**Kick-off memo: 20 litre crop sprayer**

We build farm drones and sell them through dealers. Their customers, contract sprayers and growers with small or steep fields, want a battery-powered crop-spraying quadcopter that two people can lift from a pickup and one can fly. We plan 400 a year.

What it must do:

- Carry 20 litres of spray and deliver at least 4 litres a minute. Droplet size must be adjustable in flight.
- Hover for 10 minutes on one battery with a full tank, drawing about 5.7 kW. Dealers' chargers serve 51.8 V packs, so it runs on 51.8 V.
- Weigh no more than 24 kg with its battery and an empty tank.
- Stand no more than 700 mm high ready to fly, so that the tank can be filled from a can. Keep at least 130 mm clear of the ground under the body, for stubble.
- Fold to 1,000 x 850 x 900 mm or less. Folding and changing the battery must need no tools.
- Take a level 3 g landing with a full tank, on rough ground, without damage.
- Hold its height over uneven crops, detect obstacles ahead and give the pilot a forward view at dusk.
- Resist pesticides and liquid fertiliser. Splashes must not reach the electronics.

Dealers do the repairs. They must be able to change a motor, an arm or a landing leg with ordinary hand keys, and reach every electrical plug without cutting or soldering.

At this volume we can't justify large steel moulds. Assembly is by a small crew with hand tools, so nothing should depend on skilled fitting at the bench.

# The design

**Lifting 20 litres for ten minutes**

The limits give 24 kg plus 20 kg of liquid, 44 kg at take-off. I size for 46 kg, because I doubt the 24. Each rotor then hovers at 11.5 kgf, or 113 N. With a 1,000 mm propeller the ideal power is 113 x √(113 / (2 x 1.2 x 0.785)) = 0.87 kW, so 3.5 kW for four. Blade, motor and controller losses bring that to about 5.8 kW. At the same efficiency an 800 mm propeller needs about 7.2 kW, and a 14-cell, 20 Ah pack (1.04 kWh) is flat in under 9 minutes. So the propellers are 1,000 mm, with rotor axes 1,290 mm apart across and 1,240 along. That leaves 240 mm between the front and rear blade tips.

The blade needs about 5.5 N m at 1,950 rpm in hover and 11 N m at 2,750 rpm for 22.5 kgf. A direct-drive outrunner rated at 6.5 N m and 12 N m peak covers both without a reducer. Full thrust is 90 kgf, nearly twice the weight.

**Liquid through the frame, battery behind it**

Twenty litres on top of the frame would need about 200 mm over a deck at 522 mm, which breaks the 700 mm limit before any cap is fitted. Slung wholly below, the fillers would sit under the arms. So the tank drops through the frame and hangs by its shoulders on two side rails. Belly, collar and shoulders hold about 10.7 + 2.6 + 6.6 litres up to a mark at 590 mm. Both fillers tilt 35° outward, and the caps top out at 673 mm.

The tank's middle lies 55 mm ahead of the rotors' centre and the 6.7 kg pack 164 mm behind it: 20 x 55 = 1,100 against 6.7 x 164 = 1,099, so the full machine balances to within a few millimetres. Empty, it sits about 35 mm tail-heavy, which the rotors trim out.

The tank is rotation-moulded HDPE with a 2.6 mm wall. It resists the chemicals, and the mould is a simple shell. A channel up the back of the belly stiffens the wall and baffles the liquid.

**A frame without welds**

The rails and four arm stubs are 41.3 mm square 6061-T6 tube with a 1.5 mm wall, between 1.9 mm 5052 sheets. At full thrust a stub passes 221 N x 0.626 m = 138 N m into sheets 43 mm apart, or 3.2 kN. Bolt friction alone would be a gamble, so each M4 frame bolt runs inside a 6.35 mm hollow dowel in reamed holes. Four dowels a stub bear on the sheet with 800 / (6.35 x 1.9) = 66 MPa, against a yield of 193. Sawn tube and laser-cut sheet suit 400 a year, and one drilling jig sets the alignment.

**Arms that fold past each other**

The hinge pins on one side are 616 mm apart, and each arm reaches 621 mm beyond its hinge. Folded toward each other in one plane, they collide. I lean the pins 17°: the front arms fold down first, and the rear ones come up over them, both through 113°. The lean makes the fold roots and carbon tubes handed. Disc springs and friction washers hold a folded arm, with about 2 N m by estimate.

Open, the joint carries 221 N x 0.555 m = 122 N m. A side latch with a 40 mm lever would put 3 kN through one hook. I use a screwed sleeve, M54 x 1.5, that draws the two halves together all round. Ten newton metres by hand gives about 10 / (0.2 x 0.054) = 930 N, enough to hold roughly 20 N m closed. Above that the sleeve's bore, 0.1 mm over the 51 mm knuckles, splints the joint. Hover alone puts 113 x 0.555 = 63 N m on it, so the joint works a little in every flight: the stress in sleeve and lugs has to be worked out, and their fatigue and wear tried on a rig, before release. An O-ring keeps it from running loose.

The arm tube is 40 x 37 mm carbon, stressed to 63 MPa where it leaves its socket. It is bonded in, so that glue separates carbon from aluminium. At the motor, a clamp sawn from a hollow extrusion grips it with three screws and a cross bolt.

Each blade pulls 0.125 kg x 288² x 0.22 m = 2.3 kN at full speed. A 10 mm stainless bush, sunk into a 7075 hub and bridge, takes that in double shear at 25 MPa. The M6 bolt only clamps.

**Droplets and clearance**

Fixed nozzles tie droplet size to pressure. I buy two spinning-disc atomizers, up to 15,000 rpm, so disc speed sets the droplets while two 3.8 l/min pumps set the flow. They hang on stalks under the rear motors, 204 mm above the ground: the drone can roll about 25° over one skid before a disc touches. The lowest point of the body, the drain elbow, is at 151 mm.

**Landing on rough ground**

At 3 g, shared by all four feet, each takes 46 x 9.81 x 3 / 4 = 338 N, at most 138 mm sideways from its leg: 47 N m. The skid is 20.6 x 1.5 mm 6061 tube bent at R50, and where the bend thins the wall this gives about 135 MPa. T6 yields at 240 but won't stretch the 21% that this bend asks; T4 bends but yields at 110. So the tube is bent in T4, then aged to T6. A brace ties the front legs. Above each leg a 9.5 mm nut plate inside the rail, also screwed down beside the rail's outer wall, bridges the thin floor.

**Leads, hoses and covers**

Hover takes 110 A and full thrust 300 A. A protection board alone can fail, so the pack also has a 300 A main fuse. It carries full thrust, and a short through an estimated 30 mΩ of pack and leads draws 51.8 / 0.03 = 1,700 A, nearly six times its rating. That it cuts before the leads suffer is to be tested. Two 25 mm² leads run inside the right rail to a distribution board under the nose deck. A 6 mm² pair runs through each hollow stub and fold, with loose coils in the tube for folding. Each motor's three phase leads have 5 mm plugs, because soldered leads would cost a dealer the whole arm. At 0.127 N m an ampere they carry 5.5 / 0.127 = 43 A in hover and 11 / 0.127 = 87 A at full thrust. Side by side they fill 21 mm of the pod's 44, and 26 of the 32 mm between controller and motor. All the arms' power plugs are reached through a gasketed hatch underneath. Delivery hoses run outside, hanging slack at the folds. The terrain radar looks down through the tail, because under the nose the brace would cross its beam; the forward radar and lamp-lit camera hang under the nose. Canopy, tub and rear cover are vacuum-formed ASA, which needs only raised tools. Small pieces that repeat, the tank caps and battery guides, can bear small injection moulds.

**Building and mending it**

Rails, bulkhead, cross bars and stubs go on the nose tray and the tail tray comes up from below, then dowels, upper decks and bolts. Board, electronics and skids follow, then the arms, plugged in from below. The tank drops in from above; then come tub, pumps, forward radar, brace, canopy and blades. The battery lowers between two guides until their catches click, and its plug is the isolator.

**Against the brief**

- 20 litres: met by calculation; the mark is to be checked by filling.
- 4 l/min and adjustable droplets: the pumps are rated at 7.6 l/min together; to be tested.
- 10 minutes at 5.7 kW: about 5.8 kW and 10.7 minutes to a flat pack at 46 kg, a little less with leads and hoses, and no reserve. The flight controller is set to land the machine with about a fifth of the charge left, and 10.7 x 0.8 = 8.6 minutes is a miss. So the pack must grow, its size worked out with the weight it adds and the balance it shifts. With about 1.5 kg more, hover draws 5.8 x (47.5 / 46)^1.5 = 6.1 kW, so the 5.7 is missed too, and 10 minutes take 6.1 x 10 / 60 / 0.8 = 1.27 kWh, before leads and hoses. To be tested. Spraying lightens the load and stretches it.
- 51.8 V: met.
- 24 kg: missed. The pieces add up to about 26 kg before leads and hoses. The larger pack adds about 1.5 kg to that, and I know no cheap way to save so much. May it weigh and draw more, or should hover time give way? The present pack gives 8.6 minutes and still misses 24 kg. Two people can lift it even with the larger pack, at 27.5 / 2 = 14 kg each before leads and hoses.
- 700 mm high: met, 673. 130 mm clear: met, 151.
- Folded size: about 880 x 760 x 785 mm by layout; to be tested.
- No tools to fold or change the battery: met.
- 3 g landing: missed on rough ground. Shared by four feet, it leaves the legs at 135 MPa against 240, and the rail floor, at an estimated 175 MPa, is to be tested. But two feet can take it all, and that doubles them to 270 and 350. The skids need a stronger tube and the rail floors a doubler, and their added weight comes on top of the sums above. A full-tank landing drifting sideways at over about 0.4 m/s can bend a rear leg. That stays open too: the new tube must be sized for it, or the rear legs braced clear of the terrain radar's beam.
- Height hold, obstacles and view: to be tested.
- Chemicals and splashes: to be tested. The bay is meant to shed splashes, not to be tight, so no pressure washer.
- Dealer repair: met for a leg, a motor or a whole front arm, with hand keys. A motor and its controller are unscrewed and lifted together, and the three plugs between them pull apart. A rear arm is to be tested, because its power plug must turn a corner inside the rail and pass a 22 mm grommet with almost no room to spare. An arm is slow work, because its power plug lies behind the tub. Pumps and forward radar must come off before the tub, with a short key in 26 mm of space. With the screwed covers and the hatch off, the plugs can be reached without cutting or soldering.
- No large steel moulds: met; the injection-moulded caps and battery guides are small. No skilled fitting: to be tested, above all where the arm tubes are bonded in.

One more risk can't stay. Nothing but a pre-flight check shows that a sleeve is screwed home. A switch at each fold must keep the motors from starting until it is. Its place, its seal against spray and the way of its lead have to be worked out.

The model that follows has neither the fold switches nor the larger pack, nor the stronger skids and rail floors, and all of them hold up its release.

design.py (build123d, millimetres) builds the pieces and their assembly, and ends with product, the parts list, where each made piece names the folder of its shop programs. Its other words: bodies: what moves as one, the first standing still; joins: how the copies of a body hold; joints: a tree, each at 0 in the pose drawn; stops: copies that meet at the end of a range; cables: drawn only; order: each copy with the way it comes from, and how far; show: about six seconds of the product at work; carries: the load of its use; yearly: how many are made in a year; spec: the ratings, loads, sizes and flows of such a product; drives: what moves each axis; tools: tool points with their payload; balances: it walks, flies, swims or balances. Part 1 of 4:

FILE: design.py
"""A 20 litre crop-spraying quadcopter with folding arms. The nose points to -y, its left side is +x."""
import math
from functools import cache

from build123d import *


def sin(a):
    return math.sin(math.radians(a))


def cos(a):
    return math.cos(math.radians(a))


def tan(a):
    return math.tan(math.radians(a))


# ---------------------------------------------------------------- sizes
# Skeleton. A station is a distance inward along an arm from its rotor's axis.
ROTOR_X, ROTOR_Y, ARM_Z, SWEEP = 645, 620, 500, 32.5
CORNERS = {"front left": (1, -1), "front right": (-1, -1), "rear left": (1, 1), "rear right": (-1, 1)}
HUB_ANGLES = (29, 6, -20, 58)
FOLD, FOLD_RANGE = 555, 113  # station of the pins; at their stops the two arms of a side lie one over the other beside the tank
FOLD_ROLL = 17  # the pins lean, so that a front arm folds down, and the rear one up over it and past centre onto its stop
PARK_SPLAY = 10  # the folded rear blades point this far outward of their arms, clear of the battery's lead

# Frame
SQUARE, SQUARE_WALL, SQUARE_R = 41.275, 1.5, 2  # 1 5/8 inch stock for 40 square
FRAME_TOP, FRAME_LOW = ARM_Z + SQUARE / 2, ARM_Z - SQUARE / 2
RAIL_IN = 130
RAIL_X, RAIL_OUT = RAIL_IN + SQUARE / 2, RAIL_IN + SQUARE
RAIL_END = 265
STUB_FROM, STUB_END, STUB_BOLTS, STUB_LEAD = 583, 679, (626, 670), 648  # stations under the covers
STUB_BOLT_Y, RAIL_BOLTS = 13.5, [(138, -256), (161, -256), (161, -241), (147, 257), (161, 257), (161, 243)]
# Each crush sleeve is a hollow dowel through deck, tube and tray. It carries the shear, and is short enough for its bolt to nip the sheets onto the tube
CRUSH_D, CRUSH_WALL, CRUSH_HOLE, CRUSH_LENGTH = 6.35, 1.1, 6.38, 44.7
SPACER_D, SPACER_WALL, SPACER_HOLE, SPACER_LENGTH = 5, 0.9, 5.1, 39.7  # round the screws that cross a rail
BAR_T, BAR_HIGH, BAR_YS, BAR_SCREW_Z = 6.35, SQUARE - 0.2, (-209.5, 100.2, 227.8), 14
BAR_WINDOWS, BAR_LEAD_IN = [(0, 52), (-70, 46), (70, 46)], 4  # middle, length; the chamfer leads the battery in
DECK_T, BRACKET_T, HANGER_T, CLINCH_HOLE = 1.9, 1.9, 3.04, {3: 4.2}
BIG_GROMMET, RAIL_GROMMET, KEEPER_GROMMET, PORT_GROMMET = (30, 24, 35, 1.5), (26, 22, 31, 1.5), (11, 6, 15, 3, 13), (20, 15, 25, 3, 22.5)  # hole, bore, flange, panel, inner lip
RAIL_WINDOW_Y, RAIL_ENTRY_Y, RAIL_EXIT_Y = -232, 60, 247.5  # ways for the leads
TRAY_LEAD, TUB_LEAD, TAIL_LEAD = (0, -361), (-50, -256), (0, 330)
CLIP_X, CLIP_YS, CLIP_REACH = 153, (-125, 15), 12
CANOPY_SCREW_X, CANOPY_SCREW_Y, TAIL_SCREW_X, STATUS_D = 26, -235, 50, 10
DECK_WINDOW, BAR_EDGE_X = (0, -298, 64, 28), 38
HATCH_SIZE, HATCH_WINDOW, HATCH_DRAIN = (134, 114), (112, 92), 3  # opens on the board's plugs and terminals
HATCH_SCREWS, HATCH_GASKET, HATCH_SQUEEZE = [(30, -335.5), (61.5, -292), (50, -232.5)], 1, 0.15
AERIAL_STATION, AERIAL_REACH, AERIAL_FOOT, AERIAL_HOLE = 606, 28, 2, 12.7  # the foot lies between the heads of a fold root's screws

# Fold joint, from the pin's station: x outward, y toward the side that the arm folds to
PIN_Y, PIN_D, PIN_LENGTH, PIN_SPOT = 17, 6, 30, 6.35
KNUCKLE_D, PASSAGE_D, THROAT_D, FLARE = 51, 27, 24, 3  # the leads' ways through root and socket, with flared mouths
LOCK_D, LOCK_PITCH, LOCK_FROM, LOCK_TO = 54, 1.5, FOLD - STUB_FROM, -17  # M54 x 1.5
SPIGOT, SPIGOT_LENGTH, SPIGOT_SCREWS, SPIGOT_SCREW_Y = 38, 38, (14, 32), 14  # inside the stub
LUG_R, LUG_BLEND, LUG_PLAY, LUG_RUN_OUT = 6.5, 5, 0.3, 75
TONGUE, FORK, FORK_FLOOR = 13.8, 18.5, -16.8
# Two nested disc springs stand with their rims on each cheek of the fork and press a friction washer onto the tongue: a folded arm stays where it is put
FOLD_WASHER, FOLD_SPRING = (6.2, 12.5, 0.85), (6.2, 12.5, 0.7, 1)  # bore, outside, thickness, height
FOLD_SPRING_ZS = [FORK / 2 - FOLD_SPRING[3] - n * FOLD_SPRING[2] for n in (0, 1)]  # their inner edges
COLLAR_END, SOCKET_D, SOCKET_FLOOR, SOCKET_END, SOCKET_BORE = 17, 46.4, 19, 74, 40.2  # 0.1 of epoxy all round bonds the tube and keeps the carbon off the metal
SOCKET_BOLTS, SOCKET_SINK, SOCKET_RINGS, SOCKET_TAPER = (38, 64), 0.4, (45, 57), (41.4, 5)  # the taper lifts the sleeve's lip onto the socket
SEAL_X, SEAL_BORE, SEAL_D, SEAL_GROOVE, SEAL_CORD = 22, 44, 44.2, 2.15, 1.5  # O-ring 44 x 1.5 that keeps the sleeve from running loose
SLEEVE_D, SLEEVE_FROM, SLEEVE_TO, SLEEVE_BORE, SLEEVE_LIP = 60, -27.5, 28.5, 51.1, 46.7
SLEEVE_RELIEF, SLEEVE_NOSE = (-14, -11, 54.4), [(60, 14), (56.5, 26), (53, SLEEVE_TO)]
SLEEVE_BAND = [(57, SLEEVE_FROM), (57, SLEEVE_FROM + 3), (SLEEVE_D, SLEEVE_FROM + 4.5)]
FLUTES, FLUTE_R, FLUTE_DEPTH, SLEEVE_TRAVEL = 12, 6, 1.4, 60

# Arm and motor pod, from the rotor's axis on the arm's axis
TUBE_D, TUBE_WALL, TUBE_END, TUBE_BOLT_X = 40, 1.5, 7, -155
POD_FROM, POD_TO, POD_HALF, POD_HIGH, POD_WALL, POD_FLOOR, POD_R = -180, 46, 32, 18, 2, 1.5, 3
CLAMP_R, CLAMP_TOP, CLAMP_FLANGE, CLAMP_BORE, SLIT = 22, 23, 2.5, 40.1, 2
CLAMP_SKIN, CLAMP_RISE, CLAMP_NECK, CLAMP_PAD = 1.8, 25, 11, (22.3, 4)  # hollow flanks close the pod round the tube; its belly rises at this angle
CLAMP_LUG, CLAMP_LUG_FROM, CLAMP_LOW, CLAMP_SCREWS, CLAMP_SCREW_Z = 10, -42, -33, (-34, -7, 34), -27.5
KEY_WAY_D, KEY_WAY_Z, NUT_WAY_D = 7.938, -6, 9.5  # through the flanks to the motor's screws and the tube's bolt
RISER_X, RISER_D, STALK_LEAD_D = 17, 20, 6  # ways for the leads
MOTOR_SCREWS = [(x, y) for x in (-18, 18) for y in (-26, 26)]
LID_SCREWS = [(x, y) for x in (POD_FROM + 7, -62) for y in (-27, 27)]
MOTOR_Z, MOTOR_HIGH, BELL_D, STATOR_D, STATOR_HIGH = CLAMP_TOP + POD_HIGH, 45, 105, 96, 20
LAMP_D, HOSE_CLIP_XS, HOSE_Z = 48, (-425, -230), -29

# Propeller
PROP_R, PIVOT_X, PAD_D, PILOT_D = 500, 38, 26, 12
# A blade turns on a steel bush that is sunk into hub and bridge and takes its 2.3 kN in double shear; the M6 bolt only clamps the three
PIVOT_D, PIVOT_PLAY, PIVOT_BORE, PIVOT_SEAT, BOLT_WASHER = 10, 0.03, 6.3, 2, (6.4, 12, 1.6)
BLADE_WASHER, BLADE_SPRING = (10.2, 24, 1), (10.2, 20, 0.5, 0.95)  # pressed from 1.15 to 0.7 it gives 250 N, and 0.4 N m keeps a blade as it is set
HUB_SCREWS = [(x, y) for x in (-11, 11) for y in (-14, 14)]
HUB_FLANGE, HUB_BAR, HUB_WAIST, HUB_BOSS, BOSS_SIZE = 5, 12, 18, 24, (36, 14)
BRIDGE_WEB, BRIDGE_HIGH, BRIDGE_WAIST, ROOT_T, BLADE_RANGE = 3, 5.5, 16, 9.3, 132
BLADE_ROWS = [(22, 22, 7, 0), (34, 27, 7.6, 2), (55, 48, 7.6, 10), (85, 75, 7.4, 17), (125, 88, 7, 19), (200, 81, 6, 17),
              (290, 65, 4.8, 14), (380, 47, 3.6, 12), (435, 34, 2.6, 11), (PROP_R - PIVOT_X, 24, 2, 10)]  # from the pivot, chord, thickness, pitch

# Landing gear
LEG_X, LEG_Y, GEAR_Y, KNEE_Z, TRACK, SKID_Y = 144, 192, 7, 360, 249, 360
NOTCH_FOOT, NOTCH_TOP, NOTCH_HIGH = 165, 103, 90
SKID_D, SKID_WALL, SKID_R = 20.637, 1.5, 50  # 13/16 inch stock for 20
SHOE_D, SHOE_LENGTH, SHOE_FLOOR, SHOE_BORE, SHOE_BOLT = 28, 34, 6, 20.8, 25
NUT_PLATE, NUT_PLATE_T = (36, 22), 9.53  # inside the rail
SHOE_KEY = 9.5  # a screw this far outboard of the leg keeps the nut plate in place, and its head clocks the leg socket
# Two screws tie each nut plate's outer end to the rail beside its web, so that the plate, and not the thin floor, carries the leg's moment
RAIL_SCREWS = [(14, y) for y in (-7, 7)]  # from the nut plate's middle
BRACE_D, BRACE_WALL, BRACE_Z, BRACE_START, BRACE_KNEE, BRACE_BOLT = 19.05, 1.5, 228, 16, 70, 31
PLUG_FROM, PLUG_TO, PLUG_D = 6.5, 37, 15.8

# Battery
BATTERY, BATTERY_Z, BAY_Y = (190, 120, 255), 318, (BAR_YS[1] + BAR_YS[2]) / 2
BAY_HALF = (BAR_YS[2] - BAR_YS[1] - BAR_T) / 2
# The pack hangs by four ledges on two guides between the cross bars; a sprung catch on each guide drops into a notch in its end
GUIDE_X, GUIDE_DEEP, GUIDE_WALL, GUIDE_DRAFT, GUIDE_LEAD_IN = BATTERY[0] / 2 + 0.4, 24, 3, 0.75, 2
GUIDE_BOLT_X, GUIDE_BOLT_Z = 112, 9
CATCH_W, CATCH_GAP, CATCH_ROOT, CATCH_Z, CATCH_TOP, CATCH_BARB = 30, 3, -8, 32, 44, 1.6  # heights from the rails' middle
BATTERY_PAD, LEDGE, LEDGE_Y = (10, 34, 2), (13, 36, 12), 39
LEDGE_Z = ARM_Z + BAR_HIGH / 2 + BATTERY_PAD[2] - 0.1
POWER_Y, POWER_SIZE, POWER_WALL, POWER_SCREWS = 157, (18, 40), 3, [(y, z) for y in (-27.5, 27.5) for z in (-13, 13)]
POWER_X, POWER_TOP = -RAIL_OUT - POWER_SIZE[0] / 2, 528
POWER_PINS, POWER_NOSE = (8, 18), (15, 36, 17)  # diameter and pitch; thick, wide and long
CONDUIT_D, CONDUIT_R, CONDUIT_Z, MAIN_LEAD_D = 26, 42, 590, 10

# Under the nose; the brackets behind pumps and sensors
PUMP_FACE, PUMP_PAD, PUMP_X, PUMP_Z, PUMP_SCREW_ZS = -189, 2, 23.5, 345, (13, 50)
PUMP_D, PUMP_HIGH, PUMP_GLAND, STRUT_X, STRUT_W, STRUT_ZS = 40, 61, (20, 7), 35, 11, (408, 440)
PUMP_AXIS_Y, PUMP_PORT = PUMP_FACE - PUMP_PAD - 24, 13
METER_Z, METER_SCREW_X = 316, 7
CAMERA_FACE, CAMERA_Z, BRACKET_SCREW_X, CAMERA_LAMPS = -335, 420, 12, (-29, 29)
RADAR_Z, RADAR_POST, RADAR_SCREW_ZS = 373, 50, (-22, 22)  # ahead of the pumps, on two posts that pass between them
TERRAIN_AT, TERRAIN_SIZE, TERRAIN_EAR = (0, 312), (56, 50), 34  # it looks through the tail tray, where nothing stands in its beam

# Spray stalks, from the arm's axis
HEAD_D, HEAD_LOW_D, HEAD_HIGH, HEAD_FLOOR, HEAD_BOLT, HEAD_SCREWS = 50, 40, 28, 6, 21, [(x, y) for x in (-13, 13) for y in (-5.5, 5.5)]
STALK_D, STALK_WALL, STALK_END, STALK_BOLT, DISC_Z, DISC_D = 15.875, 1, -262, -253, -296, 64

# Electronics
VOLTS, HOVER_AMPS, PEAK_AMPS = 51.8, 110, 300
BOARD_AT, BOARD_SIZE, BOARD_T, STANDOFF = (0, -284), (108, 84), 3, 12  # it hangs face down from the nose deck, so its own +x is the drone's right
BOARD_HOLES = [(x, y) for x in (-49, 49) for y in (-37, 37)]
BOARD_TERMINALS, TERMINAL, PALM_T, LUG_LENGTH = [(12, -4), (-12, -4)], (16, 16, 13.5), 2.5, 30  # plus, minus
TERMINAL_PINS, TERMINAL_HOLE, XT90_HOLE, LEG_LENGTH = (2.54, 2.54, 6, 6), 1.6, 3.8, 4.5
BOARD_SOCKETS = [(-34 * sx, 5 * sy) for sx, sy in CORNERS.values()]
XT90_SIZE, XT90_PINS, XT90_NOSE, XT90_MOUTH, XT90_GRIP = (10.2, 20.8), (4.5, 10.9), (7.8, 18.4, 10.5), 24.6, 16  # the arms' plugs, Amass XT90
BOARD_PLUGS = {name: (x, -30) for name, x in (("right pump", 15), ("power module", 0), ("left pump", -15))}
FOAM = (32, 32, 3)
MODULES = {"Flight controller": ((0, -252), 0, (72, 46, 18)), "Power module": ((-70, -308), 90, (50, 34, 14)),
           "Bus hub": ((0, -346), 180, (66, 40, 13)), "Radio": ((70, -308), -90, (52, 42, 14))}  # place, turn, size
RECEIVER_AT = (0, 278)

# Tank. A plan is (half width, front y, rear y, front corner cut, rear corner cut); a cut is (across, along).
TANK_WALL, TANK_ROUND, NECK_ROUND = 2.6, 9, 4.5
TANK_Y = -55  # the mould's parting, through all three necks
SHOULDER_PLAN, BELLY_PLAN = (171, -208, 100, (38, 46), (38, 46)), (106, -160, 90, (40, 14), (28, 36))
COLLAR_PLAN = (125, -188, BAR_YS[1] - BAR_T / 2, (24, 24), (24, 24))  # lies on the cross bar; elsewhere it leaves room for 2 % of scatter
CHANNEL_PLAN, CHANNEL_ROUND = [(47, -16), (58, 110)], 20  # up the back of the belly: it stiffens the wall and baffles the liquid
CHIN_HALF, CHIN_Y, CHIN_Z = 57, -180, 432  # carries the front inserts, behind the pump bracket
FULL_Z, FULL_MARK = 590, 60  # the 20 litre mark on both flanks
SHOULDER_KNEE, SHOULDER_LEAN = 596, 30
TANK_TOP, TANK_CROWN = 636, 1000
BAND_HALF, BAND_RISE = 68, 11
COLLAR_Z, BELLY_Z, SUMP_Z = 482, 212, 196
FILL_AT, FILL_TILT, FILL_D, FILL_THREAD, FILL_NECK, FILL_MOUTH = (138, TANK_Y, 645), 35, 80, -18, 23, 62
RIDGE_LEAD, RIDGE_HIGH, RIDGE_TIP, RIDGE_ANGLE, RIDGE_PLAY = 5, 2, 1.4, 30, 0.3  # thread of the necks
DRAIN_D, DRAIN_THREAD, DRAIN_Z, DRAIN_MOUTH = 42, -16, 170, 25
TANK_RECESS = (220, 46, 562, 4)  # wide, high, centre z, deep
# Two screws draw the tank's rear inserts to the cross bar; two pegs in its front inserts slide in grommets as it swells and shrinks
INSERT_D, INSERT_LENGTH, INSERT_X, KEEPER_Z, TEE_EAR_X = 9, 12, 36, 452, -24
PORT_D, PORT_SHANK, PORT_Z, LEVEL_X, HOSE_GRIP = 20, 16, 232, 44, 8

# Covers. A plan is (y of the end toward the tank, y of the free end, radius there); its corners are cut square to the arms.
COVER_WALL, COVER_DRAFT, COVER_HALF, COVER_STATION, CORNER_R, END_R = 1.4, 3, 177, STUB_FROM + 1.5, 30, 14
NOSE_PLAN, TAIL_PLAN = (-211, -390, 100), (233, 365, 70)
CANOPY_GRIP, TAIL_GRIP, TUB_GRIP = 1.45, 1.55, 1.5  # the formed walls, where the screws are
CANOPY_Z, CANOPY_SEAL = 521.7, (1.5, -0.7, 2.8)  # foam under the rim: thickness, and its edges inward of the rim's
CANOPY_ROUND = 9
CANOPY_ROOF = {  # at each y, (x, z) outward: crest, panel, its edge, valley, the cheek's inner flank, its crest, its outer flank, skirt, run-out
    -395: [(0, 541), (20, 541), (32, 540), (43, 539), (55, 537), (69, 533), (90, 523), (126, 493), (190, 420)],
    -357: [(0, 559), (24, 558), (39, 557), (51, 552), (65, 555), (82, 556), (105, 549), (136, 524), (190, 455)],
    -319: [(0, 571), (30, 570), (49, 567), (62, 558), (78, 565), (99, 570), (125, 562), (152, 539), (190, 488)],
    -281: [(0, 579), (35, 578), (58, 575), (72, 563), (89, 571), (113, 576), (141, 568), (166, 549), (190, 517)],
    -243: [(0, 583), (39, 582), (65, 580), (80, 567), (97, 573), (122, 578), (151, 571), (173, 556), (190, 535)],
    -205: [(0, 584), (41, 583), (69, 581), (84, 568), (101, 572), (124, 575), (153, 570), (174, 560), (190, 545)]}
TUB_POST, TUB_POSTS = 35, [(73, -318), (112, -236)]  # four posts hang the tub from the tray
TUB_Z, TUB_KNEE, TUB_TAPER, TUB_REAR_TAPER, TUB_ROUND = FRAME_LOW - DECK_T - TUB_POST - COVER_WALL, 470, 44, 13, (4, 6)
TUB_SEAT = TUB_Z + COVER_WALL - TUB_GRIP
TAIL_Z, TAIL_TOP, TAIL_CROWN, TAIL_ROUND = FRAME_LOW - DECK_T, 546, 1200, 7
STUB_GATE = SQUARE + 1.5  # slots for the stubs
TUB_TRIM, TAIL_TRIM = (NOSE_PLAN[0] - END_R - 1, TUB_KNEE - 2), (TAIL_PLAN[0] + END_R + 1, FRAME_TOP + DECK_T + 0.6)  # y and z of the cuts that clear the rails


# ---------------------------------------------------------------- shared features
UP, DOWN = (Align.CENTER, Align.CENTER, Align.MIN), (Align.CENTER, Align.CENTER, Align.MAX)
CUT = Mode.SUBTRACT


def both_sides(half):
    """A whole outline from its half at +x."""
    return [*half, *[(-x, y) for x, y in reversed(half)]]


def rod(at, way, d, length):
    return Solid.make_cylinder(d / 2, length, Plane(at, z_dir=way))


def cone(at, way, d0, d1, length):
    return Solid.make_cone(d0 / 2, d1 / 2, length, Plane(at, z_dir=way))


def brick(x0, x1, y0, y1, z0, z1):
    return Solid.make_box(x1 - x0, y1 - y0, z1 - z0, Plane((x0, y0, z0)))


def inset(points, by):
    """An anticlockwise polygon with every side moved inward."""
    out = []
    for a, b, c in zip(points[-1:] + points, points, points[1:] + points[:1]):
        u, v = (Vector(b) - Vector(a)).normalized(), (Vector(c) - Vector(b)).normalized()
        p = Vector(b) + Vector(-u.Y - v.Y, u.X + v.X) * (by / (1 + u.dot(v)))
        out.append((p.X, p.Y))
    return out


def faceted(*levels):
    """A solid with flat facets through polygons (points, z)."""
    rings = [[Vector(x, y, z) for x, y in points] for points, z in levels]
    sides = [[a[k - 1], a[k], b[k], b[k - 1]] for a, b in zip(rings, rings[1:]) for k in range(len(a))]
    return Solid(Shell([Face(Wire.make_polygon(ring)) for ring in (rings[0][::-1], *sides, rings[-1])])).fix()


def drafted(half, z0, z1, lean, wall=0, past=0):
    """A prism on a symmetric plan whose sides lean inward, less a wall."""
    return faceted(*[(inset(both_sides(half), wall / cos(lean) + (z - z0) * tan(lean)), z) for z in (z0 - past, z1)])


def plan_corners(plan, by, end_by=None):
    """A cover's corners, anticlockwise and moved inward, each with its radius."""
    near, free, r = plan
    way = math.copysign(1, free)
    reach = ROTOR_X * cos(SWEEP) + ROTOR_Y * sin(SWEEP) - COVER_STATION - by
    x, y = COVER_HALF - by, abs(free) - by
    less = by if end_by is None else 0
    half = [(x, near + way * (end_by or by), END_R - less), (x, way * (reach - x * cos(SWEEP)) / sin(SWEEP), CORNER_R - less), ((reach - y * sin(SWEEP)) / cos(SWEEP), way * y, r - by)][::int(way)]
    return [*half, *[(-x, y, r) for x, y, r in half[::-1]]]


def plan_outline(plan, by, end_by=None):
    corners = plan_corners(plan, by, end_by)
    with BuildSketch() as outline:
        Polygon(*[(x, y) for x, y, r in corners], align=None)
        for x, y, r in corners:
            fillet(outline.vertices().sort_by_distance((x, y))[0], r)
    return outline.sketch


def turned(profile, axis=Axis.Z):
    """A body of revolution from (diameter, place along the axis)."""
    points = [(d / 2, 0, h) if axis == Axis.Z else (h, 0, d / 2) for d, h in profile]
    return Solid.revolve(Face(Wire.make_polygon(points)), 360, axis)


PITCH = {3: 0.5, 4: 0.7, 5: 0.8, 6: 1, 8: 1.25}
CLEAR = {3: 3.4, 4: 4.5, 5: 5.5, 6: 6.4, 8: 9}
X, Y, Z = Vector(1, 0, 0), Vector(0, 1, 0), Vector(0, 0, 1)


def hole(at, along, d, depth, **more):
    return dict(at=Vector(at), along=Vector(along).normalized(), d=d, depth=depth, **more)


def tapped(at, along, m, depth):
    """A thread of that depth in a hole drilled two and a half pitches deeper."""
    return hole(at, along, round(m - PITCH[m] + 0.01, 1), depth + 2.5 * PITCH[m], tap=m, tap_depth=depth)


def dowelled(x, y, z, through):
    """A crush sleeve's seat; sheets and tubes take theirs from one master jig."""
    return hole((x, y, z), -Z, 6.2, through + 1.5, ream=CRUSH_HOLE)


def bores(holes):
    """What drills, taps, reamers and countersinks take away."""
    out = []
    for h in holes:
        d, rim = h["d"], h.get("tap", h.get("ream", h["d"]))
        profile = [(0, 0), (h["countersink"], 0), (rim, (h["countersink"] - rim) / 2)] if "countersink" in h else [(0, 0), (rim, 0)]
        if rim != d:
            profile += [(size, h.get("tap_depth", h["depth"] - 0.5)) for size in (rim, d)]
        profile += [(d, h["depth"]), (0, h["depth"] + 0.3 * d * (d < 15))]
        out.append(Plane(h["at"], z_dir=h["along"]).location * turned(profile))
    return out


def seat(h, out=0):
    """Where a screw's head bears, that far outside a hole's mouth."""
    return Plane(h["at"] - h["along"] * out, z_dir=-h["along"]).location


def far(h, grip):
    """Where a nut bears, that far behind a hole's mouth."""
    return Plane(h["at"] + h["along"] * grip, z_dir=h["along"]).location


def spot(place, *point):
    return (place * Pos(*point)).position


class Flange:
    """A flange bent up from the edge a-b of an anticlockwise blank; inside radius one thickness. Holes are (along, up, d); ears widen it above the bend."""

    def __init__(self, a, b, t, angle, length, holes=(), ears=0):
        a, b = Vector(a), Vector(b)
        self.t, self.angle, self.length, self.holes, self.ears, self.width = t, angle, length, holes, ears, (b - a).length
        self.middle, self.way = (a + b) / 2, (b - a).normalized()
        self.out = self.way.cross(Z)
        normal = self.out * sin(angle) - Z * cos(angle)
        self.face = Plane(self.middle + (Z + normal) * 2 * t, x_dir=self.way, z_dir=normal)

    def sketch(self):
        with BuildSketch() as flat:
            Rectangle(self.width + 2 * self.ears, self.length, align=(Align.CENTER, Align.MIN))
            fillet(flat.vertices().group_by(Axis.Y)[-1], 2)
            for along, up, d in self.holes:
                with Locations((along, up)):
                    Circle(d / 2, mode=CUT)
        return flat.sketch

    def solids(self):
        edge = Face.make_rect(self.width, self.t, Plane(self.middle + Z * self.t / 2, x_dir=self.way, z_dir=self.out))
        bend = Solid.revolve(edge, self.angle, Axis(self.middle + Z * 2 * self.t, -self.way))
        return [bend, Solid.extrude(self.face.location * self.sketch().face(), -self.face.z_dir * self.t)]

    def seats(self, out=0):
        return [self.face.location * Pos(along, up, out) for along, up, d in self.holes if d < 6]


def tab(a, b, axis, value, width):
    """The ends of a stretch of the edge a-b, centred where that coordinate has that value."""
    way = (Vector(b) - Vector(a)).normalized()
    middle = Vector(a) + (Vector(b) - Vector(a)) * ((value - a[axis]) / (b[axis] - a[axis]))
    return middle - way * width / 2, middle + way * width / 2


def pierce(points, d):
    with Locations(*points):
        Circle(d / 2, mode=CUT)


def window(x, y, wide, high, r=6):
    with Locations((x, y)):
        RectangleRounded(wide, high, r, mode=CUT)


def folded(blank, t, flanges=(), holes=()):
    with BuildPart() as sheet:
        extrude(blank, amount=t, dir=Z)
        for flange in flanges:
            add(flange.solids())
        if holes:
            add(bores(holes), mode=CUT)
    return sheet.part


def washer(bore, d, t):
    with BuildPart() as ring:
        with BuildSketch():
            Circle(d / 2)
            Circle(bore / 2, mode=CUT)
        extrude(amount=t)
    return ring.part


ARMS = [Location((sx * ROTOR_X, sy * ROTOR_Y, ARM_Z), (0, 0, sy * (90 - sx * (90 - SWEEP)))) for sx, sy in CORNERS.values()]
SPINS = [sx * sy for sx, sy in CORNERS.values()]  # +1 is anticlockwise from above
ROLLS = [-sx * FOLD_ROLL for sx, sy in CORNERS.values()]
FOLDS = [arm * Pos(-FOLD, 0, 0) * Rot(90 + 90 * spin + roll, 0, 0) for arm, spin, roll in zip(ARMS, SPINS, ROLLS)]
HUBS = [Location(spot(arm, 0, 0, MOTOR_Z + MOTOR_HIGH), (0, 0, angle)) for arm, angle in zip(ARMS, HUB_ANGLES)]


# ---------------------------------------------------------------- frame
THROUGH = SQUARE + 1
TRAY_Z, DECK_TOP = FRAME_LOW - DECK_T, FRAME_TOP + DECK_T
HATCH_Z = TRAY_Z - HATCH_GASKET + HATCH_SQUEEZE - BRACKET_T
BOARD = Location((*BOARD_AT, FRAME_TOP - STANDOFF), (0, 180, 0))
TRAY, DECK = Pos(0, 0, TRAY_Z), Pos(0, 0, FRAME_TOP)


def square_tube():
    with BuildSketch() as section:
        RectangleRounded(SQUARE, SQUARE, SQUARE_R)
        RectangleRounded(SQUARE - 2 * SQUARE_WALL, SQUARE - 2 * SQUARE_WALL, SQUARE_R - SQUARE_WALL, mode=CUT)
    return section.sketch


def rail_holes(side):
    half = SQUARE / 2
    holes = [dowelled(side * (x - RAIL_X), y, half, SQUARE) for x, y in RAIL_BOLTS]
    holes += [hole((way * half, y, z), -way * X, d, 3) for way, d in ((side, CLEAR[3]), (-side, SPACER_HOLE)) for y in BAR_YS for z in (-BAR_SCREW_Z, BAR_SCREW_Z)]
    holes += [hole((side * (LEG_X + out - RAIL_X), GEAR_Y + y, -half), Z, d, 3) for y in (-LEG_Y, LEG_Y) for out, d in ((0, CLEAR[8]), (SHOE_KEY, 3.1))]
    holes += [hole((side * x, GEAR_Y + leg + y, -half), Z, CLEAR[4], 3) for leg in (-LEG_Y, LEG_Y) for x, y in RAIL_SCREWS]
    holes += [hole((side * (CLIP_X - RAIL_X), y, -half), Z, 5, 3) for y in CLIP_YS]
    holes += [hole((-side * half, y, 0), side * X, ring[0], 3) for y, ring in ((RAIL_WINDOW_Y, BIG_GROMMET), (RAIL_EXIT_Y, RAIL_GROMMET))]
    if side < 0:
        holes += [hole((0, RAIL_ENTRY_Y, -half), Z, BIG_GROMMET[0], 3)]
        holes += [hole((way * half, POWER_Y + y, z), -way * X, d, 3) for way, d in ((1, CLEAR[3]), (-1, SPACER_HOLE)) for y, z in POWER_SCREWS]
    return holes


def rail(side):
    with BuildPart() as tube:
        with BuildSketch(Plane.XZ):
            add(square_tube())
        extrude(amount=RAIL_END, both=True)
        add(bores(rail_holes(side)), mode=CUT)
    return tube.part


def make_left_rail():
    return rail(1)


def make_right_rail():
    return rail(-1)


STUB_SCREWS = [hole((-STUB_FROM - x, y, up * SQUARE / 2), -up * Z, CLEAR[4], 3) for up in (1, -1) for x in SPIGOT_SCREWS for y in (-SPIGOT_SCREW_Y, SPIGOT_SCREW_Y)]
STUB_DOWELS = [dowelled(-s, y, SQUARE / 2, SQUARE) for s in STUB_BOLTS for y in (-STUB_BOLT_Y, STUB_BOLT_Y)]
STUB_HOLES = [*STUB_SCREWS, *STUB_DOWELS, hole((-STUB_LEAD, SQUARE / 2, 0), -Y, BIG_GROMMET[0], THROUGH)]


def make_arm_stub():
    """It lies wholly between deck and tray, and takes the fold root's spigot."""
    with BuildPart() as tube:
        with BuildSketch(Plane.YZ.offset(-STUB_END)):
            add(square_tube())
        extrude(amount=STUB_END - STUB_FROM)
        add(bores(STUB_HOLES), mode=CUT)
    return tube.part


def make_crush_sleeve():
    return washer(CRUSH_D - 2 * CRUSH_WALL, CRUSH_D, CRUSH_LENGTH)


def make_rail_spacer():
    return washer(SPACER_D - 2 * SPACER_WALL, SPACER_D, SPACER_LENGTH)


BAR_END_HOLES = [tapped((end * RAIL_IN, y, BAR_T / 2), -end * X, 3, 10) for end in (-1, 1) for y in (-BAR_SCREW_Z, BAR_SCREW_Z)]
BAR_HOLES = [*BAR_END_HOLES, *[hole((x, y, BAR_T), -Z, CLEAR[4], BAR_T + 1) for x in (-GUIDE_BOLT_X, GUIDE_BOLT_X) for y in (-GUIDE_BOLT_Z, GUIDE_BOLT_Z)],
             *[hole((x, 0, BAR_T), -Z, 6, BAR_T + 1, countersink=11.2) for x in (-INSERT_X, INSERT_X)]]
BULKHEAD_HOLES = [*BAR_END_HOLES, *[tapped((x, -BAR_HIGH / 2, BAR_T / 2), Y, 3, 8) for x in (-BAR_EDGE_X, BAR_EDGE_X)]]


def bulkhead_blank():
    with BuildSketch() as blank:
        Rectangle(2 * RAIL_IN, BAR_HIGH)
    return blank.sketch


def make_bulkhead():
    """Shuts the board's bay off from the tank."""
    return folded(bulkhead_blank(), BAR_T, holes=BULKHEAD_HOLES)


def cross_bar_blank():
    with BuildSketch() as blank:
        Rectangle(2 * RAIL_IN, BAR_HIGH)
        for x, length in BAR_WINDOWS:
            window(x, 0, length, 26)
    return blank.sketch


def make_cross_bar():
    with BuildPart() as bar:
        extrude(cross_bar_blank(), amount=BAR_T)
        chamfer(bar.edges().group_by(Axis.Y)[-1].sort_by(Axis.Z)[-1], BAR_LEAD_IN)
        add(bores(BAR_HOLES), mode=CUT)
    return bar.part


def over_stubs(end, holes):
    return [tuple(spot(arm, *h["at"]))[:2] for arm in (ARMS[:2] if end < 0 else ARMS[2:]) for h in holes]


def frame_bolts(end):
    return over_stubs(end, STUB_DOWELS) + [(side * x, y) for side in (1, -1) for x, y in RAIL_BOLTS if y * end > 0]


NOSE_HOLES, TAIL_HOLES = ([dowelled(x, y, DECK_T, DECK_T) for x, y in frame_bolts(end)] for end in (-1, 1))
TAB_ROOM = COVER_WALL + 2 * DECK_T * tan(45 + COVER_DRAFT / 2)  # from a cover's outside to where the bend of its tab begins
PUMP_HANG, CAMERA_HANG = (54, -218), (BRACKET_SCREW_X, CAMERA_FACE + 18)
HANG_POINTS, BAR_POINTS, SENSOR_POINTS = both_sides([PUMP_HANG]), both_sides([(BAR_EDGE_X, BAR_YS[0])]), both_sides([CAMERA_HANG])
AERIALS = [arm * Location((-AERIAL_STATION, spin * AERIAL_REACH, TRAY_Z - ARM_Z), (0, 0, -90 * spin)) for arm, spin in zip(ARMS[:2], SPINS)]
HATCH_POINTS, TUB_POINTS = both_sides(HATCH_SCREWS), both_sides(TUB_POSTS)
TERRAIN_POINTS = [(TERRAIN_AT[0] + x, TERRAIN_AT[1]) for x in (-TERRAIN_EAR, TERRAIN_EAR)]
TRAY_NUTS = HANG_POINTS + TUB_POINTS + HATCH_POINTS + [tuple(at.position)[:2] for at in AERIALS]
BOARD_POINTS = [(BOARD_AT[0] + x, BOARD_AT[1] + y) for x, y in BOARD_HOLES]


def nose_tray_blank():
    with BuildSketch() as blank:
        add(plan_outline((BAR_YS[0] + 6 + TAB_ROOM, *NOSE_PLAN[1:]), TAB_ROOM))
        pierce(TRAY_NUTS, CLINCH_HOLE[3])
        pierce(BAR_POINTS, CLEAR[3])
        pierce(over_stubs(-1, STUB_SCREWS[:4]), CLEAR[4])
        window(*BOARD_AT, *HATCH_WINDOW, 8)
        pierce([TRAY_LEAD], BIG_GROMMET[0])
    return blank.sketch


def make_nose_tray():
    return folded(nose_tray_blank(), DECK_T, holes=NOSE_HOLES)


def board_hatch_blank():
    with BuildSketch() as blank:
        with Locations(BOARD_AT):
            RectangleRounded(*HATCH_SIZE, 8)
        pierce(HATCH_POINTS, CLEAR[3])
        pierce([BOARD_AT], HATCH_DRAIN)
    return blank.sketch


def hatch_gasket_blank():
    with BuildSketch() as blank:
        with Locations(BOARD_AT):
            RectangleRounded(*HATCH_SIZE, 8)
        window(*BOARD_AT, *HATCH_WINDOW, 8)
        pierce(HATCH_POINTS, CLEAR[3])
    return blank.sketch


def make_hatch_gasket():
    return folded(hatch_gasket_blank(), HATCH_GASKET)


def canopy_seal_blank():
    with BuildSketch() as blank:
        for by, mode in zip(CANOPY_SEAL[1:], (Mode.ADD, CUT)):
            add(plan_outline(NOSE_PLAN, by), mode=mode)
    return blank.sketch


def make_canopy_seal():
    return folded(canopy_seal_blank(), CANOPY_SEAL[0])


def make_board_hatch():
    return folded(board_hatch_blank(), BRACKET_T)


DECK_RIM = [(x, y) for x, y, r in plan_corners(NOSE_PLAN, TAB_ROOM)]
# Full thrust squeezes each upper deck from side to side with 2.7 kN: the long flanges keep it from buckling.
NOSE_DECK_FLANGES = [Flange(*tab(DECK_RIM[-1], DECK_RIM[0], 0, 0, 72), DECK_T, 90 + COVER_DRAFT, 13, [(x, 7.5, CLINCH_HOLE[3]) for x in (-CANOPY_SCREW_X, CANOPY_SCREW_X)]),
                     Flange(*tab(DECK_RIM[2], DECK_RIM[3], 0, 0, 240), DECK_T, 90 + 2 * COVER_DRAFT, 13),
                     *[Flange(*tab(DECK_RIM[k], DECK_RIM[k + 1], 1, CANOPY_SCREW_Y, 18), DECK_T, 90 + COVER_DRAFT, 13, [(0, 7.5, CLINCH_HOLE[3])]) for k in (1, 3)]]


def nose_deck_blank():
    with BuildSketch() as blank:
        add(plan_outline(NOSE_PLAN, TAB_ROOM))
        pierce(over_stubs(-1, STUB_SCREWS[:4]), CLEAR[4])
        window(*DECK_WINDOW)
        pierce(BOARD_POINTS, CLEAR[3])
    return blank.sketch


def make_nose_deck():
    return folded(nose_deck_blank(), DECK_T, NOSE_DECK_FLANGES, NOSE_HOLES)


TAIL_EDGE, TAIL_FRONT = TAIL_PLAN[1] - TAB_ROOM, BAR_YS[2] + 4
TAIL_TRAY_FLANGES = [Flange((70, TAIL_EDGE), (-70, TAIL_EDGE), DECK_T, 90 + COVER_DRAFT, 26, [(-TAIL_SCREW_X, 16, CLINCH_HOLE[3]), (TAIL_SCREW_X, 16, CLINCH_HOLE[3]), (0, 16, STATUS_D)])]
STATUS_AT = TRAY * TAIL_TRAY_FLANGES[0].face.location * Pos(0, 16, 0)


def tail_tray_outline(out=0):
    return plan_outline((TAIL_FRONT - TAB_ROOM, *TAIL_PLAN[1:]), TAB_ROOM - out)


def tail_tray_blank():
    with BuildSketch() as blank:
        add(tail_tray_outline())
        pierce(over_stubs(1, STUB_SCREWS[:4]), CLEAR[4])
        pierce([RECEIVER_AT], HATCH_DRAIN)
        window(*TERRAIN_AT, TERRAIN_SIZE[0] + 1, TERRAIN_SIZE[1] + 1, 8)
        pierce(TERRAIN_POINTS, CLEAR[3])
    return blank.sketch


def make_tail_tray():
    return folded(tail_tray_blank(), DECK_T, TAIL_TRAY_FLANGES, TAIL_HOLES)


TAIL_DECK_ROOM, TAIL_TAB = TAB_ROOM + (FRAME_TOP - TAIL_Z) * tan(COVER_DRAFT), 62
TAIL_DECK_FLANGES = [Flange(*[(x, TAIL_PLAN[0] + TAIL_DECK_ROOM) for x in (-TAIL_TAB, TAIL_TAB)], DECK_T, 90 + COVER_DRAFT, 13, [(x, 7.5, CLINCH_HOLE[3]) for x in (-TAIL_SCREW_X, TAIL_SCREW_X)]),
                     Flange(*[(x, TAIL_PLAN[1] - 1 - TAIL_DECK_ROOM) for x in (TAIL_TAB, -TAIL_TAB)], DECK_T, 90 + COVER_DRAFT, 9)]


def tail_deck_blank():
    with BuildSketch() as blank:
        add(plan_outline((TAIL_FRONT - TAIL_DECK_ROOM, TAIL_PLAN[1] - 1, TAIL_PLAN[2]), TAIL_DECK_ROOM))
        window(0, TAIL_PLAN[0] + TAIL_DECK_ROOM - 10, 2 * TAIL_TAB + 6, 20, 2)  # relief round the front tab
        pierce(over_stubs(1, STUB_SCREWS[:4]), CLEAR[4])
        pierce([TAIL_LEAD], BIG_GROMMET[0])
    return blank.sketch


def make_tail_deck():
    return folded(tail_deck_blank(), DECK_T, TAIL_DECK_FLANGES, TAIL_HOLES)


def wall_holes(places, d):
    return [hole(spot(at, 0, 0, 0.5), spot(at, 0, 0, 0) - spot(at, 0, 0, 1), d, COVER_WALL + 2) for at in places]


CANOPY_SEATS = [DECK * at for flange in NOSE_DECK_FLANGES for at in flange.seats(CANOPY_GRIP)]
REAR_COVER_SEATS = [sheet * at for sheet, flanges in ((TRAY, TAIL_TRAY_FLANGES), (DECK, TAIL_DECK_FLANGES)) for at in flanges[0].seats(TAIL_GRIP)]
CANOPY_HOLES = wall_holes(CANOPY_SEATS, 3.6)
REAR_COVER_HOLES = wall_holes(REAR_COVER_SEATS, 3.6) + wall_holes([STATUS_AT * Pos(0, 0, COVER_WALL)], STATUS_D + 1)
TUB_HOLES = [hole((x, y, TUB_Z - 0.5), Z, 3.6, COVER_WALL + 2) for x, y in [*TUB_POINTS, *SENSOR_POINTS, BOARD_AT]]  # the last is a drain
TANK_HOLES = [hole((LEVEL_X, BELLY_PLAN[1] - 0.5, PORT_Z), Y, PORT_D, TANK_WALL + 2), hole((0, TANK_Y, DRAIN_Z - 0.5), Z, DRAIN_MOUTH, TANK_WALL + 2)]


# ---------------------------------------------------------------- battery guides and brackets
GUIDE_HOLES = [hole((side * BAY_HALF, y, GUIDE_BOLT_X - GUIDE_X), -side * X, CLEAR[4], GUIDE_WALL + 1) for side in (-1, 1) for y in (-GUIDE_BOLT_Z, GUIDE_BOLT_Z)]


def guide_moulding():
    """Its face toward the pack is z = 0, and y is up: two open boxes that carry the ledges, and the catch between them."""
    inner = CATCH_W / 2 + CATCH_GAP
    with BuildPart() as guide:
        with BuildSketch():
            RectangleRounded(2 * BAY_HALF, BAR_HIGH, 4)
            with Locations((0, CATCH_ROOT)):
                RectangleRounded(CATCH_W, CATCH_TOP - CATCH_ROOT, 2, align=(Align.CENTER, Align.MIN))
                with GridLocations(CATCH_W + CATCH_GAP, 0, 2, 1):
                    RectangleRounded(CATCH_GAP, BAR_HIGH, 1.4, align=(Align.CENTER, Align.MIN), mode=CUT)
        extrude(amount=GUIDE_WALL)
        for wall, draft, mode in ((0, GUIDE_DRAFT, Mode.ADD), (GUIDE_WALL, -GUIDE_DRAFT, CUT)):
            for side in (-1, 1):
                for z in (GUIDE_WALL, GUIDE_DEEP):
                    by = wall + (z - GUIDE_WALL) * tan(draft)
                    with BuildSketch(Plane((side * (BAY_HALF + inner) / 2, 0, z))):
                        RectangleRounded(BAY_HALF - inner - 2 * by, BAR_HIGH - 2 * by, 5 - by)
                loft(mode=mode)
                if wall:
                    fillet(guide.edges(Select.LAST).group_by(Axis.Z)[0], 1.2)
        with BuildSketch(Plane.YZ):  # barb: a long ramp in, and 45 degrees out
            Polygon((CATCH_Z, 0), (CATCH_Z + CATCH_BARB, -CATCH_BARB), (CATCH_Z + CATCH_BARB + 1, -CATCH_BARB), (CATCH_TOP - 3, 0), align=None)
        extrude(amount=CATCH_W / 2, both=True)
        with BuildSketch(Plane.YZ.offset(inner), Plane.YZ.offset(-BAY_HALF)):
            Polygon((BAR_HIGH / 2 - GUIDE_LEAD_IN, 0), (BAR_HIGH / 2, 0), (BAR_HIGH / 2, GUIDE_LEAD_IN), align=None)
        extrude(amount=BAY_HALF - inner, mode=CUT)
    return guide.part


def make_battery_guide():
    with BuildPart() as guide:
        add(guide_moulding())
        add(bores(GUIDE_HOLES), mode=CUT)
    return guide.part


def battery_pad_blank():
    with BuildSketch() as blank:
        RectangleRounded(*BATTERY_PAD[:2], 2)
    return blank.sketch


def make_battery_pad():
    return folded(battery_pad_blank(), BATTERY_PAD[2])


HANG_Z, SENSOR_Z = TRAY_Z - 2 * HANGER_T, TUB_SEAT - 2 * HANGER_T  # where the bends of the hanging brackets begin


def hanger(half, face, *screws):
    holes = [(side * x, abs(y - face) - HANGER_T, CLEAR[3]) for x, y in screws for side in (-1, 1)]
    return [Flange((half, 0), (-half, 0), HANGER_T, 90, holes[0][1] + 7, holes)]


PUMP_FLANGES = hanger(61, PUMP_FACE, PUMP_HANG, (BAR_EDGE_X, BAR_YS[0]))
CAMERA_FLANGES = hanger(19, CAMERA_FACE + HANGER_T, CAMERA_HANG)
PUMP_POINTS = [(x, PUMP_Z + z - HANG_Z) for x in (PUMP_X, -PUMP_X) for z in PUMP_SCREW_ZS]
METER_POINTS = [(x, METER_Z - 6 - HANG_Z) for x in (-METER_SCREW_X, METER_SCREW_X)]
KEEPER_POINTS = [(x, KEEPER_Z - HANG_Z) for x in (-INSERT_X, INSERT_X)]
RADAR_POINTS = [(0, RADAR_Z + z - HANG_Z) for z in RADAR_SCREW_ZS]
CAMERA_POINTS = [(x, CAMERA_Z - SENSOR_Z) for x in (-BRACKET_SCREW_X, BRACKET_SCREW_X)]


def pump_bracket_blank():
    low, high = (z - HANG_Z for z in STRUT_ZS)
    half = STRUT_X + STRUT_W / 2
    with BuildSketch() as blank:
        Polygon(*both_sides([(14, METER_Z - 14 - HANG_Z), (14, PUMP_Z - 8 - HANG_Z), (half, PUMP_Z + 2 - HANG_Z), (half, high - 2), (61, -10), (61, 0)]), align=None)
        fillet(blank.vertices().filter_by(lambda v: v.Y < -1), 4)
        window(0, (low + high) / 2, 2 * STRUT_X - STRUT_W, high - low, 4)
        pierce(PUMP_POINTS, CLEAR[4])
        pierce(METER_POINTS + RADAR_POINTS, CLEAR[3])
        pierce(KEEPER_POINTS, KEEPER_GROMMET[0])
    return blank.sketch


def make_pump_bracket():
    return folded(pump_bracket_blank(), HANGER_T, PUMP_FLANGES)


def camera_bracket_blank():
    with BuildSketch() as blank:
        Polygon(*both_sides([(19, CAMERA_POINTS[0][1] - 9), (19, 0)]), align=None)
        fillet(blank.vertices().filter_by(lambda v: v.Y < -1), 4)
        pierce(CAMERA_POINTS, CLEAR[3])
    return blank.sketch

def make_camera_bracket():
    return folded(camera_bracket_blank(), HANGER_T, CAMERA_FLANGES)


def pump_pad_blank():
    with BuildSketch() as blank:
        with Locations((0, sum(PUMP_SCREW_ZS) / 2)):
            RectangleRounded(30, 54, 4)
        pierce([(0, z) for z in PUMP_SCREW_ZS], CLEAR[4])
    return blank.sketch


def make_pump_pad():
    return folded(pump_pad_blank(), PUMP_PAD)


def foam_pad_blank():
    with BuildSketch() as blank:
        RectangleRounded(*FOAM[:2], 3)
    return blank.sketch


def make_foam_pad():
    return folded(foam_pad_blank(), FOAM[2])


def make_socket_bracket():
    """Straps the power socket to the rail, whose face is x = 0; the socket's rib lies in the window."""
    deep, wide = POWER_SIZE[0] + 0.2, POWER_SIZE[1] + 0.5
    with BuildPart() as bracket:
        with BuildSketch():
            Rectangle(deep + POWER_WALL, wide + 2 * POWER_WALL, align=(Align.MAX, Align.CENTER))
            fillet(vertices().group_by(Axis.X)[0], 3)
            Rectangle(POWER_WALL, 66, align=(Align.MAX, Align.CENTER))
            Rectangle(deep, wide, align=(Align.MAX, Align.CENTER), mode=CUT)
        extrude(amount=18, both=True)
        with BuildSketch(Plane.YZ):
            SlotOverall(32.5, 7.5)
            with Locations((0, 9)):
                SlotOverall(30, 2)
            with Locations(*POWER_SCREWS):
                Circle(CLEAR[3] / 2)
        extrude(amount=-30, mode=CUT)
    return bracket.part


# ---------------------------------------------------------------- fold joint
def knuckle_waste(r, blend, way, leave, bulge):
    """What is milled away beside a seat: way is the side of the seat that is cleared. The outline passes round the pin at radius r, and leaves it at an angle."""
    foot = PIN_Y - math.sqrt((r + blend) ** 2 - blend ** 2)
    touch = (bulge * blend * r / (r + blend), PIN_Y + (foot - PIN_Y) * r / (r + blend))
    last = (bulge * r * cos(leave), PIN_Y + r * sin(leave))
    run = (KNUCKLE_D / 2 + 0.3 - last[1]) / cos(leave)
    end = (last[0] - bulge * run * sin(leave), KNUCKLE_D / 2 + 0.3)
    with BuildSketch() as waste:
        with BuildLine():
            Line((0, -40), (0, foot))
            RadiusArc((0, foot), touch, bulge * blend)
            RadiusArc(touch, last, -bulge * r)
            Polyline(last, end, (end[0], 40), (way * 30, 40), (way * 30, -40), (0, -40))
        make_face()
    return waste.sketch


def fork_waste():
    return knuckle_waste(LUG_R, LUG_BLEND, 1, LUG_RUN_OUT, 1)


def tongue_waste():
    return knuckle_waste(LUG_R, LUG_BLEND, -1, LUG_RUN_OUT, -1)


def cheek_waste():
    """Room for the fork above and below the tongue; its straight flank is the folded stop."""
    return knuckle_waste(LUG_R + LUG_PLAY, LUG_BLEND + LUG_PLAY, -1, 90 - FOLD_RANGE, 1)


SPIGOT_END = LOCK_FROM - SPIGOT_LENGTH
ROOT_SPIGOT = [(KNUCKLE_D - 4, SPIGOT_END), (KNUCKLE_D, SPIGOT_END + 2), (KNUCKLE_D, LOCK_FROM), (LOCK_D - 2, LOCK_FROM), (LOCK_D, LOCK_FROM + 1)]
ROOT_KNUCKLE = [(LOCK_D, LOCK_TO - 1), (LOCK_D - 2, LOCK_TO), (KNUCKLE_D, LOCK_TO), (KNUCKLE_D, LUG_R + 0.5)]
ROOT_MOUTHS = [(PASSAGE_D + 2, SPIGOT_END), (PASSAGE_D, SPIGOT_END + FLARE)], [(PASSAGE_D + 2, LUG_R + 0.5), (PASSAGE_D + 2, 0), (PASSAGE_D, -FLARE)]


def root_holes(roll):
    square = lambda *v: Vector(*v).rotate(Axis.X, -roll)
    return [tapped(square(LOCK_FROM - x, y, up * SPIGOT / 2), square(0, 0, -up), 4, 8) for up in (1, -1) for x in SPIGOT_SCREWS for y in (-SPIGOT_SCREW_Y, SPIGOT_SCREW_Y)]


def spigot_section(roll):
    with BuildSketch() as section:
        Rectangle(SPIGOT, SPIGOT, rotation=-roll)
    return section.sketch


def fold_root(roll):
    """The pin lies along z; the spigot is turned against it by the pin's lean."""
    with BuildPart() as root:
        add(turned([*ROOT_MOUTHS[0][::-1], *ROOT_SPIGOT, *ROOT_KNUCKLE, *ROOT_MOUTHS[1]], Axis.X))
        with BuildSketch(Plane.YZ.offset(LOCK_FROM)):
            Circle(LOCK_D)
            add(spigot_section(roll), mode=CUT)
        extrude(amount=-SPIGOT_LENGTH, mode=CUT)
        extrude(fork_waste(), amount=LOCK_D, both=True, mode=CUT)
        add(brick(FORK_FLOOR, 10, 0, LOCK_D, -FORK / 2, FORK / 2), mode=CUT)
        with Locations((0, PIN_Y, 0)):
            Cylinder((PIN_D - 0.02) / 2, LOCK_D, mode=CUT)  # press fit of the pin
        add([rod((0, PIN_Y, up * PIN_LENGTH / 2), up * Z, PIN_SPOT, 15) for up in (1, -1)], mode=CUT)
        add(bores(root_holes(roll)), mode=CUT)
    return root.part


def make_left_fold_root():
    return fold_root(ROLLS[0])


def make_right_fold_root():
    return fold_root(ROLLS[1])


SOCKET_OUTSIDE = [(SOCKET_TAPER[0], SOCKET_END), (SOCKET_D, SOCKET_END - SOCKET_TAPER[1]), (SOCKET_D, COLLAR_END), (KNUCKLE_D - 0.6, COLLAR_END), (KNUCKLE_D, COLLAR_END - 0.5),
                  (KNUCKLE_D, -LUG_R - 0.5)]
SOCKET_MOUTH = [(THROAT_D + 2, -LUG_R - 0.5), (THROAT_D + 2, 0), (THROAT_D, FLARE)]
SOCKET_INSIDE = [(SOCKET_BORE + 0.6, SOCKET_END), (SOCKET_BORE, SOCKET_END - 0.5), (SOCKET_BORE, SOCKET_FLOOR), (TUBE_D - 4, SOCKET_FLOOR), (THROAT_D, SOCKET_FLOOR - 3 * FLARE)]
SOCKET_GROOVES = [(SEAL_X - SEAL_GROOVE / 2, SEAL_GROOVE, SEAL_D), *[(x, 1.1, SOCKET_D - 0.8) for x in SOCKET_RINGS]]  # from, wide, diameter
SOCKET_HOLES = [tapped((x, side * SOCKET_D / 2, 0), -side * Y, 4, 5) for x in SOCKET_BOLTS for side in (-1, 1)]  # short set screws peg the tube's wall, clear of its bore and of the sleeve
PIN_EYE = hole((0, PIN_Y, TONGUE / 2), -Z, 5.8, TONGUE + 2, ream=PIN_D + 0.03)


def make_fold_socket():
    with BuildPart() as socket:
        add(turned([*SOCKET_OUTSIDE, *SOCKET_MOUTH, *SOCKET_INSIDE[::-1]], Axis.X))
        add([turned([(d, x), (LOCK_D, x), (LOCK_D, x + wide), (d, x + wide)], Axis.X) for x, wide, d in SOCKET_GROOVES], mode=CUT)
        extrude(tongue_waste(), amount=LOCK_D, both=True, mode=CUT)
        for up in (1, -1):
            extrude(Pos(0, 0, up * TONGUE / 2) * cheek_waste(), amount=LOCK_D, dir=up * Z, mode=CUT)
        add(bores([*SOCKET_HOLES, PIN_EYE]), mode=CUT)
    return socket.part


def sleeve_section():
    with BuildSketch() as section:
        Circle(SLEEVE_D / 2)
        with PolarLocations(SLEEVE_D / 2 + FLUTE_R - FLUTE_DEPTH, FLUTES):
            Circle(FLUTE_R, mode=CUT)
    return section.sketch


def sleeve_inside(thread_d):
    return [(LOCK_D + 0.6, SLEEVE_FROM), (thread_d, SLEEVE_FROM + (LOCK_D + 0.6 - thread_d) / 2), (thread_d, SLEEVE_RELIEF[1]), (LOCK_D - LOCK_PITCH, SLEEVE_RELIEF[1]),
            (SLEEVE_BORE, SLEEVE_RELIEF[1] + 0.7), (SLEEVE_BORE, COLLAR_END), (SLEEVE_LIP + 1, COLLAR_END), (SLEEVE_LIP, COLLAR_END + 1.5), (SLEEVE_LIP, SLEEVE_TO)]


def make_lock_sleeve():
    """A union nut: its lip draws the socket's collar onto the root's seat, and its bore splints the two knuckles."""
    x0, x1, d = SLEEVE_RELIEF
    with BuildPart() as sleeve:
        with BuildSketch(Plane.YZ.offset(SLEEVE_FROM)):
            add(sleeve_section())
        extrude(amount=SLEEVE_TO - SLEEVE_FROM)
        add(turned([(0, SLEEVE_FROM), *sleeve_inside(LOCK_D), (0, SLEEVE_TO)], Axis.X), mode=CUT)
        add(turned([(0, x0), (d, x0), (d, x1), (0, x1)], Axis.X), mode=CUT)
        add(turned([*SLEEVE_NOSE, (70, SLEEVE_TO), (70, SLEEVE_NOSE[0][1])], Axis.X), mode=CUT)
        add(turned([*SLEEVE_BAND, (70, SLEEVE_BAND[-1][1]), (70, SLEEVE_FROM)], Axis.X), mode=CUT)
    return sleeve.part


# ---------------------------------------------------------------- motor pod and propeller hub
def pod_belly(y, wall=0):
    """The pod's underside, which leaves the tube's ring at a tangent."""
    return y, (y * sin(CLAMP_RISE) - CLAMP_R + wall) / cos(CLAMP_RISE)


def clamp_section():
    inner, ceiling = POD_HALF - CLAMP_SKIN, CLAMP_TOP - CLAMP_FLANGE
    with BuildSketch() as flank:
        Polygon(pod_belly(CLAMP_NECK, CLAMP_SKIN), pod_belly(inner, CLAMP_SKIN), (inner, ceiling), (CLAMP_NECK, ceiling), align=None)
        Circle(CLAMP_R, mode=CUT)
        Rectangle(2 * CLAMP_PAD[0], 2 * CLAMP_PAD[1], mode=CUT)
        fillet(flank.vertices().filter_by(lambda v: abs(v.Y) > CLAMP_PAD[1] + 1), 0.6)
    with BuildSketch() as section:
        Polygon(*both_sides([(CLAMP_LUG, CLAMP_LOW), pod_belly(CLAMP_LUG), pod_belly(POD_HALF), (POD_HALF, CLAMP_TOP)]), align=None)
        fillet(section.vertices().filter_by(lambda v: CLAMP_LOW < v.Y < 0), 2.4)
        fillet(section.vertices().filter_by(lambda v: v.Y in (CLAMP_LOW, CLAMP_TOP)), 0.5)
        add([flank.face(), flank.face().rotate(Axis.Y, 180)], mode=CUT)
        Circle(CLAMP_BORE / 2, mode=CUT)
    return section.sketch


PINCH_HOLES = [hole((x, -CLAMP_LUG, CLAMP_SCREW_Z), Y, CLEAR[4], CLAMP_LUG - 0.6) for x in CLAMP_SCREWS]
TUBE_BOLT = hole((TUBE_BOLT_X, -CLAMP_PAD[0], 0), Y, 3.2, 2 * CLAMP_PAD[0] + 1)
NUT_WAYS = [hole((TUBE_BOLT_X, side * POD_HALF, 0), -side * Y, NUT_WAY_D, CLAMP_SKIN + 0.7) for side in (-1, 1)]
CLAMP_HOLES = [*PINCH_HOLES, *[tapped((x, CLAMP_LUG, CLAMP_SCREW_Z), -Y, 4, CLAMP_LUG + 2.2) for x in CLAMP_SCREWS], *NUT_WAYS, TUBE_BOLT,
               *[hole((x, y, CLAMP_TOP), -Z, CLEAR[4], CLAMP_FLANGE + 1) for x, y in MOTOR_SCREWS],
               hole((RISER_X, 0, CLAMP_TOP), -Z, RISER_D, 8), hole((0, 0, CLAMP_LOW), Z, STALK_LEAD_D, 15),
               *[tapped((x, y, CLAMP_LOW), Z, 4, 8.2) for x, y in HEAD_SCREWS]]


def make_motor_clamp():
    with BuildPart() as clamp:
        with BuildSketch(Plane.YZ.offset(POD_FROM)):
            add(clamp_section())
        extrude(amount=POD_TO - POD_FROM)
        add(brick(POD_FROM, CLAMP_LUG_FROM, -POD_HALF, POD_HALF, CLAMP_LOW, -CLAMP_R), mode=CUT)
        add(brick(POD_FROM, POD_TO, -SLIT / 2, SLIT / 2, CLAMP_LOW, 0), mode=CUT)
        add([rod((x, y, KEY_WAY_Z), -Z, KEY_WAY_D, CLAMP_R) for x, y in MOTOR_SCREWS], mode=CUT)
        for cutter in bores(CLAMP_HOLES):
            add(cutter, mode=CUT)
    return clamp.part


def housing_outline():
    with BuildSketch() as outline:
        with Locations(((POD_FROM + POD_TO) / 2, 0)):
            RectangleRounded(POD_TO - POD_FROM, 2 * POD_HALF, POD_R)
    return outline.sketch
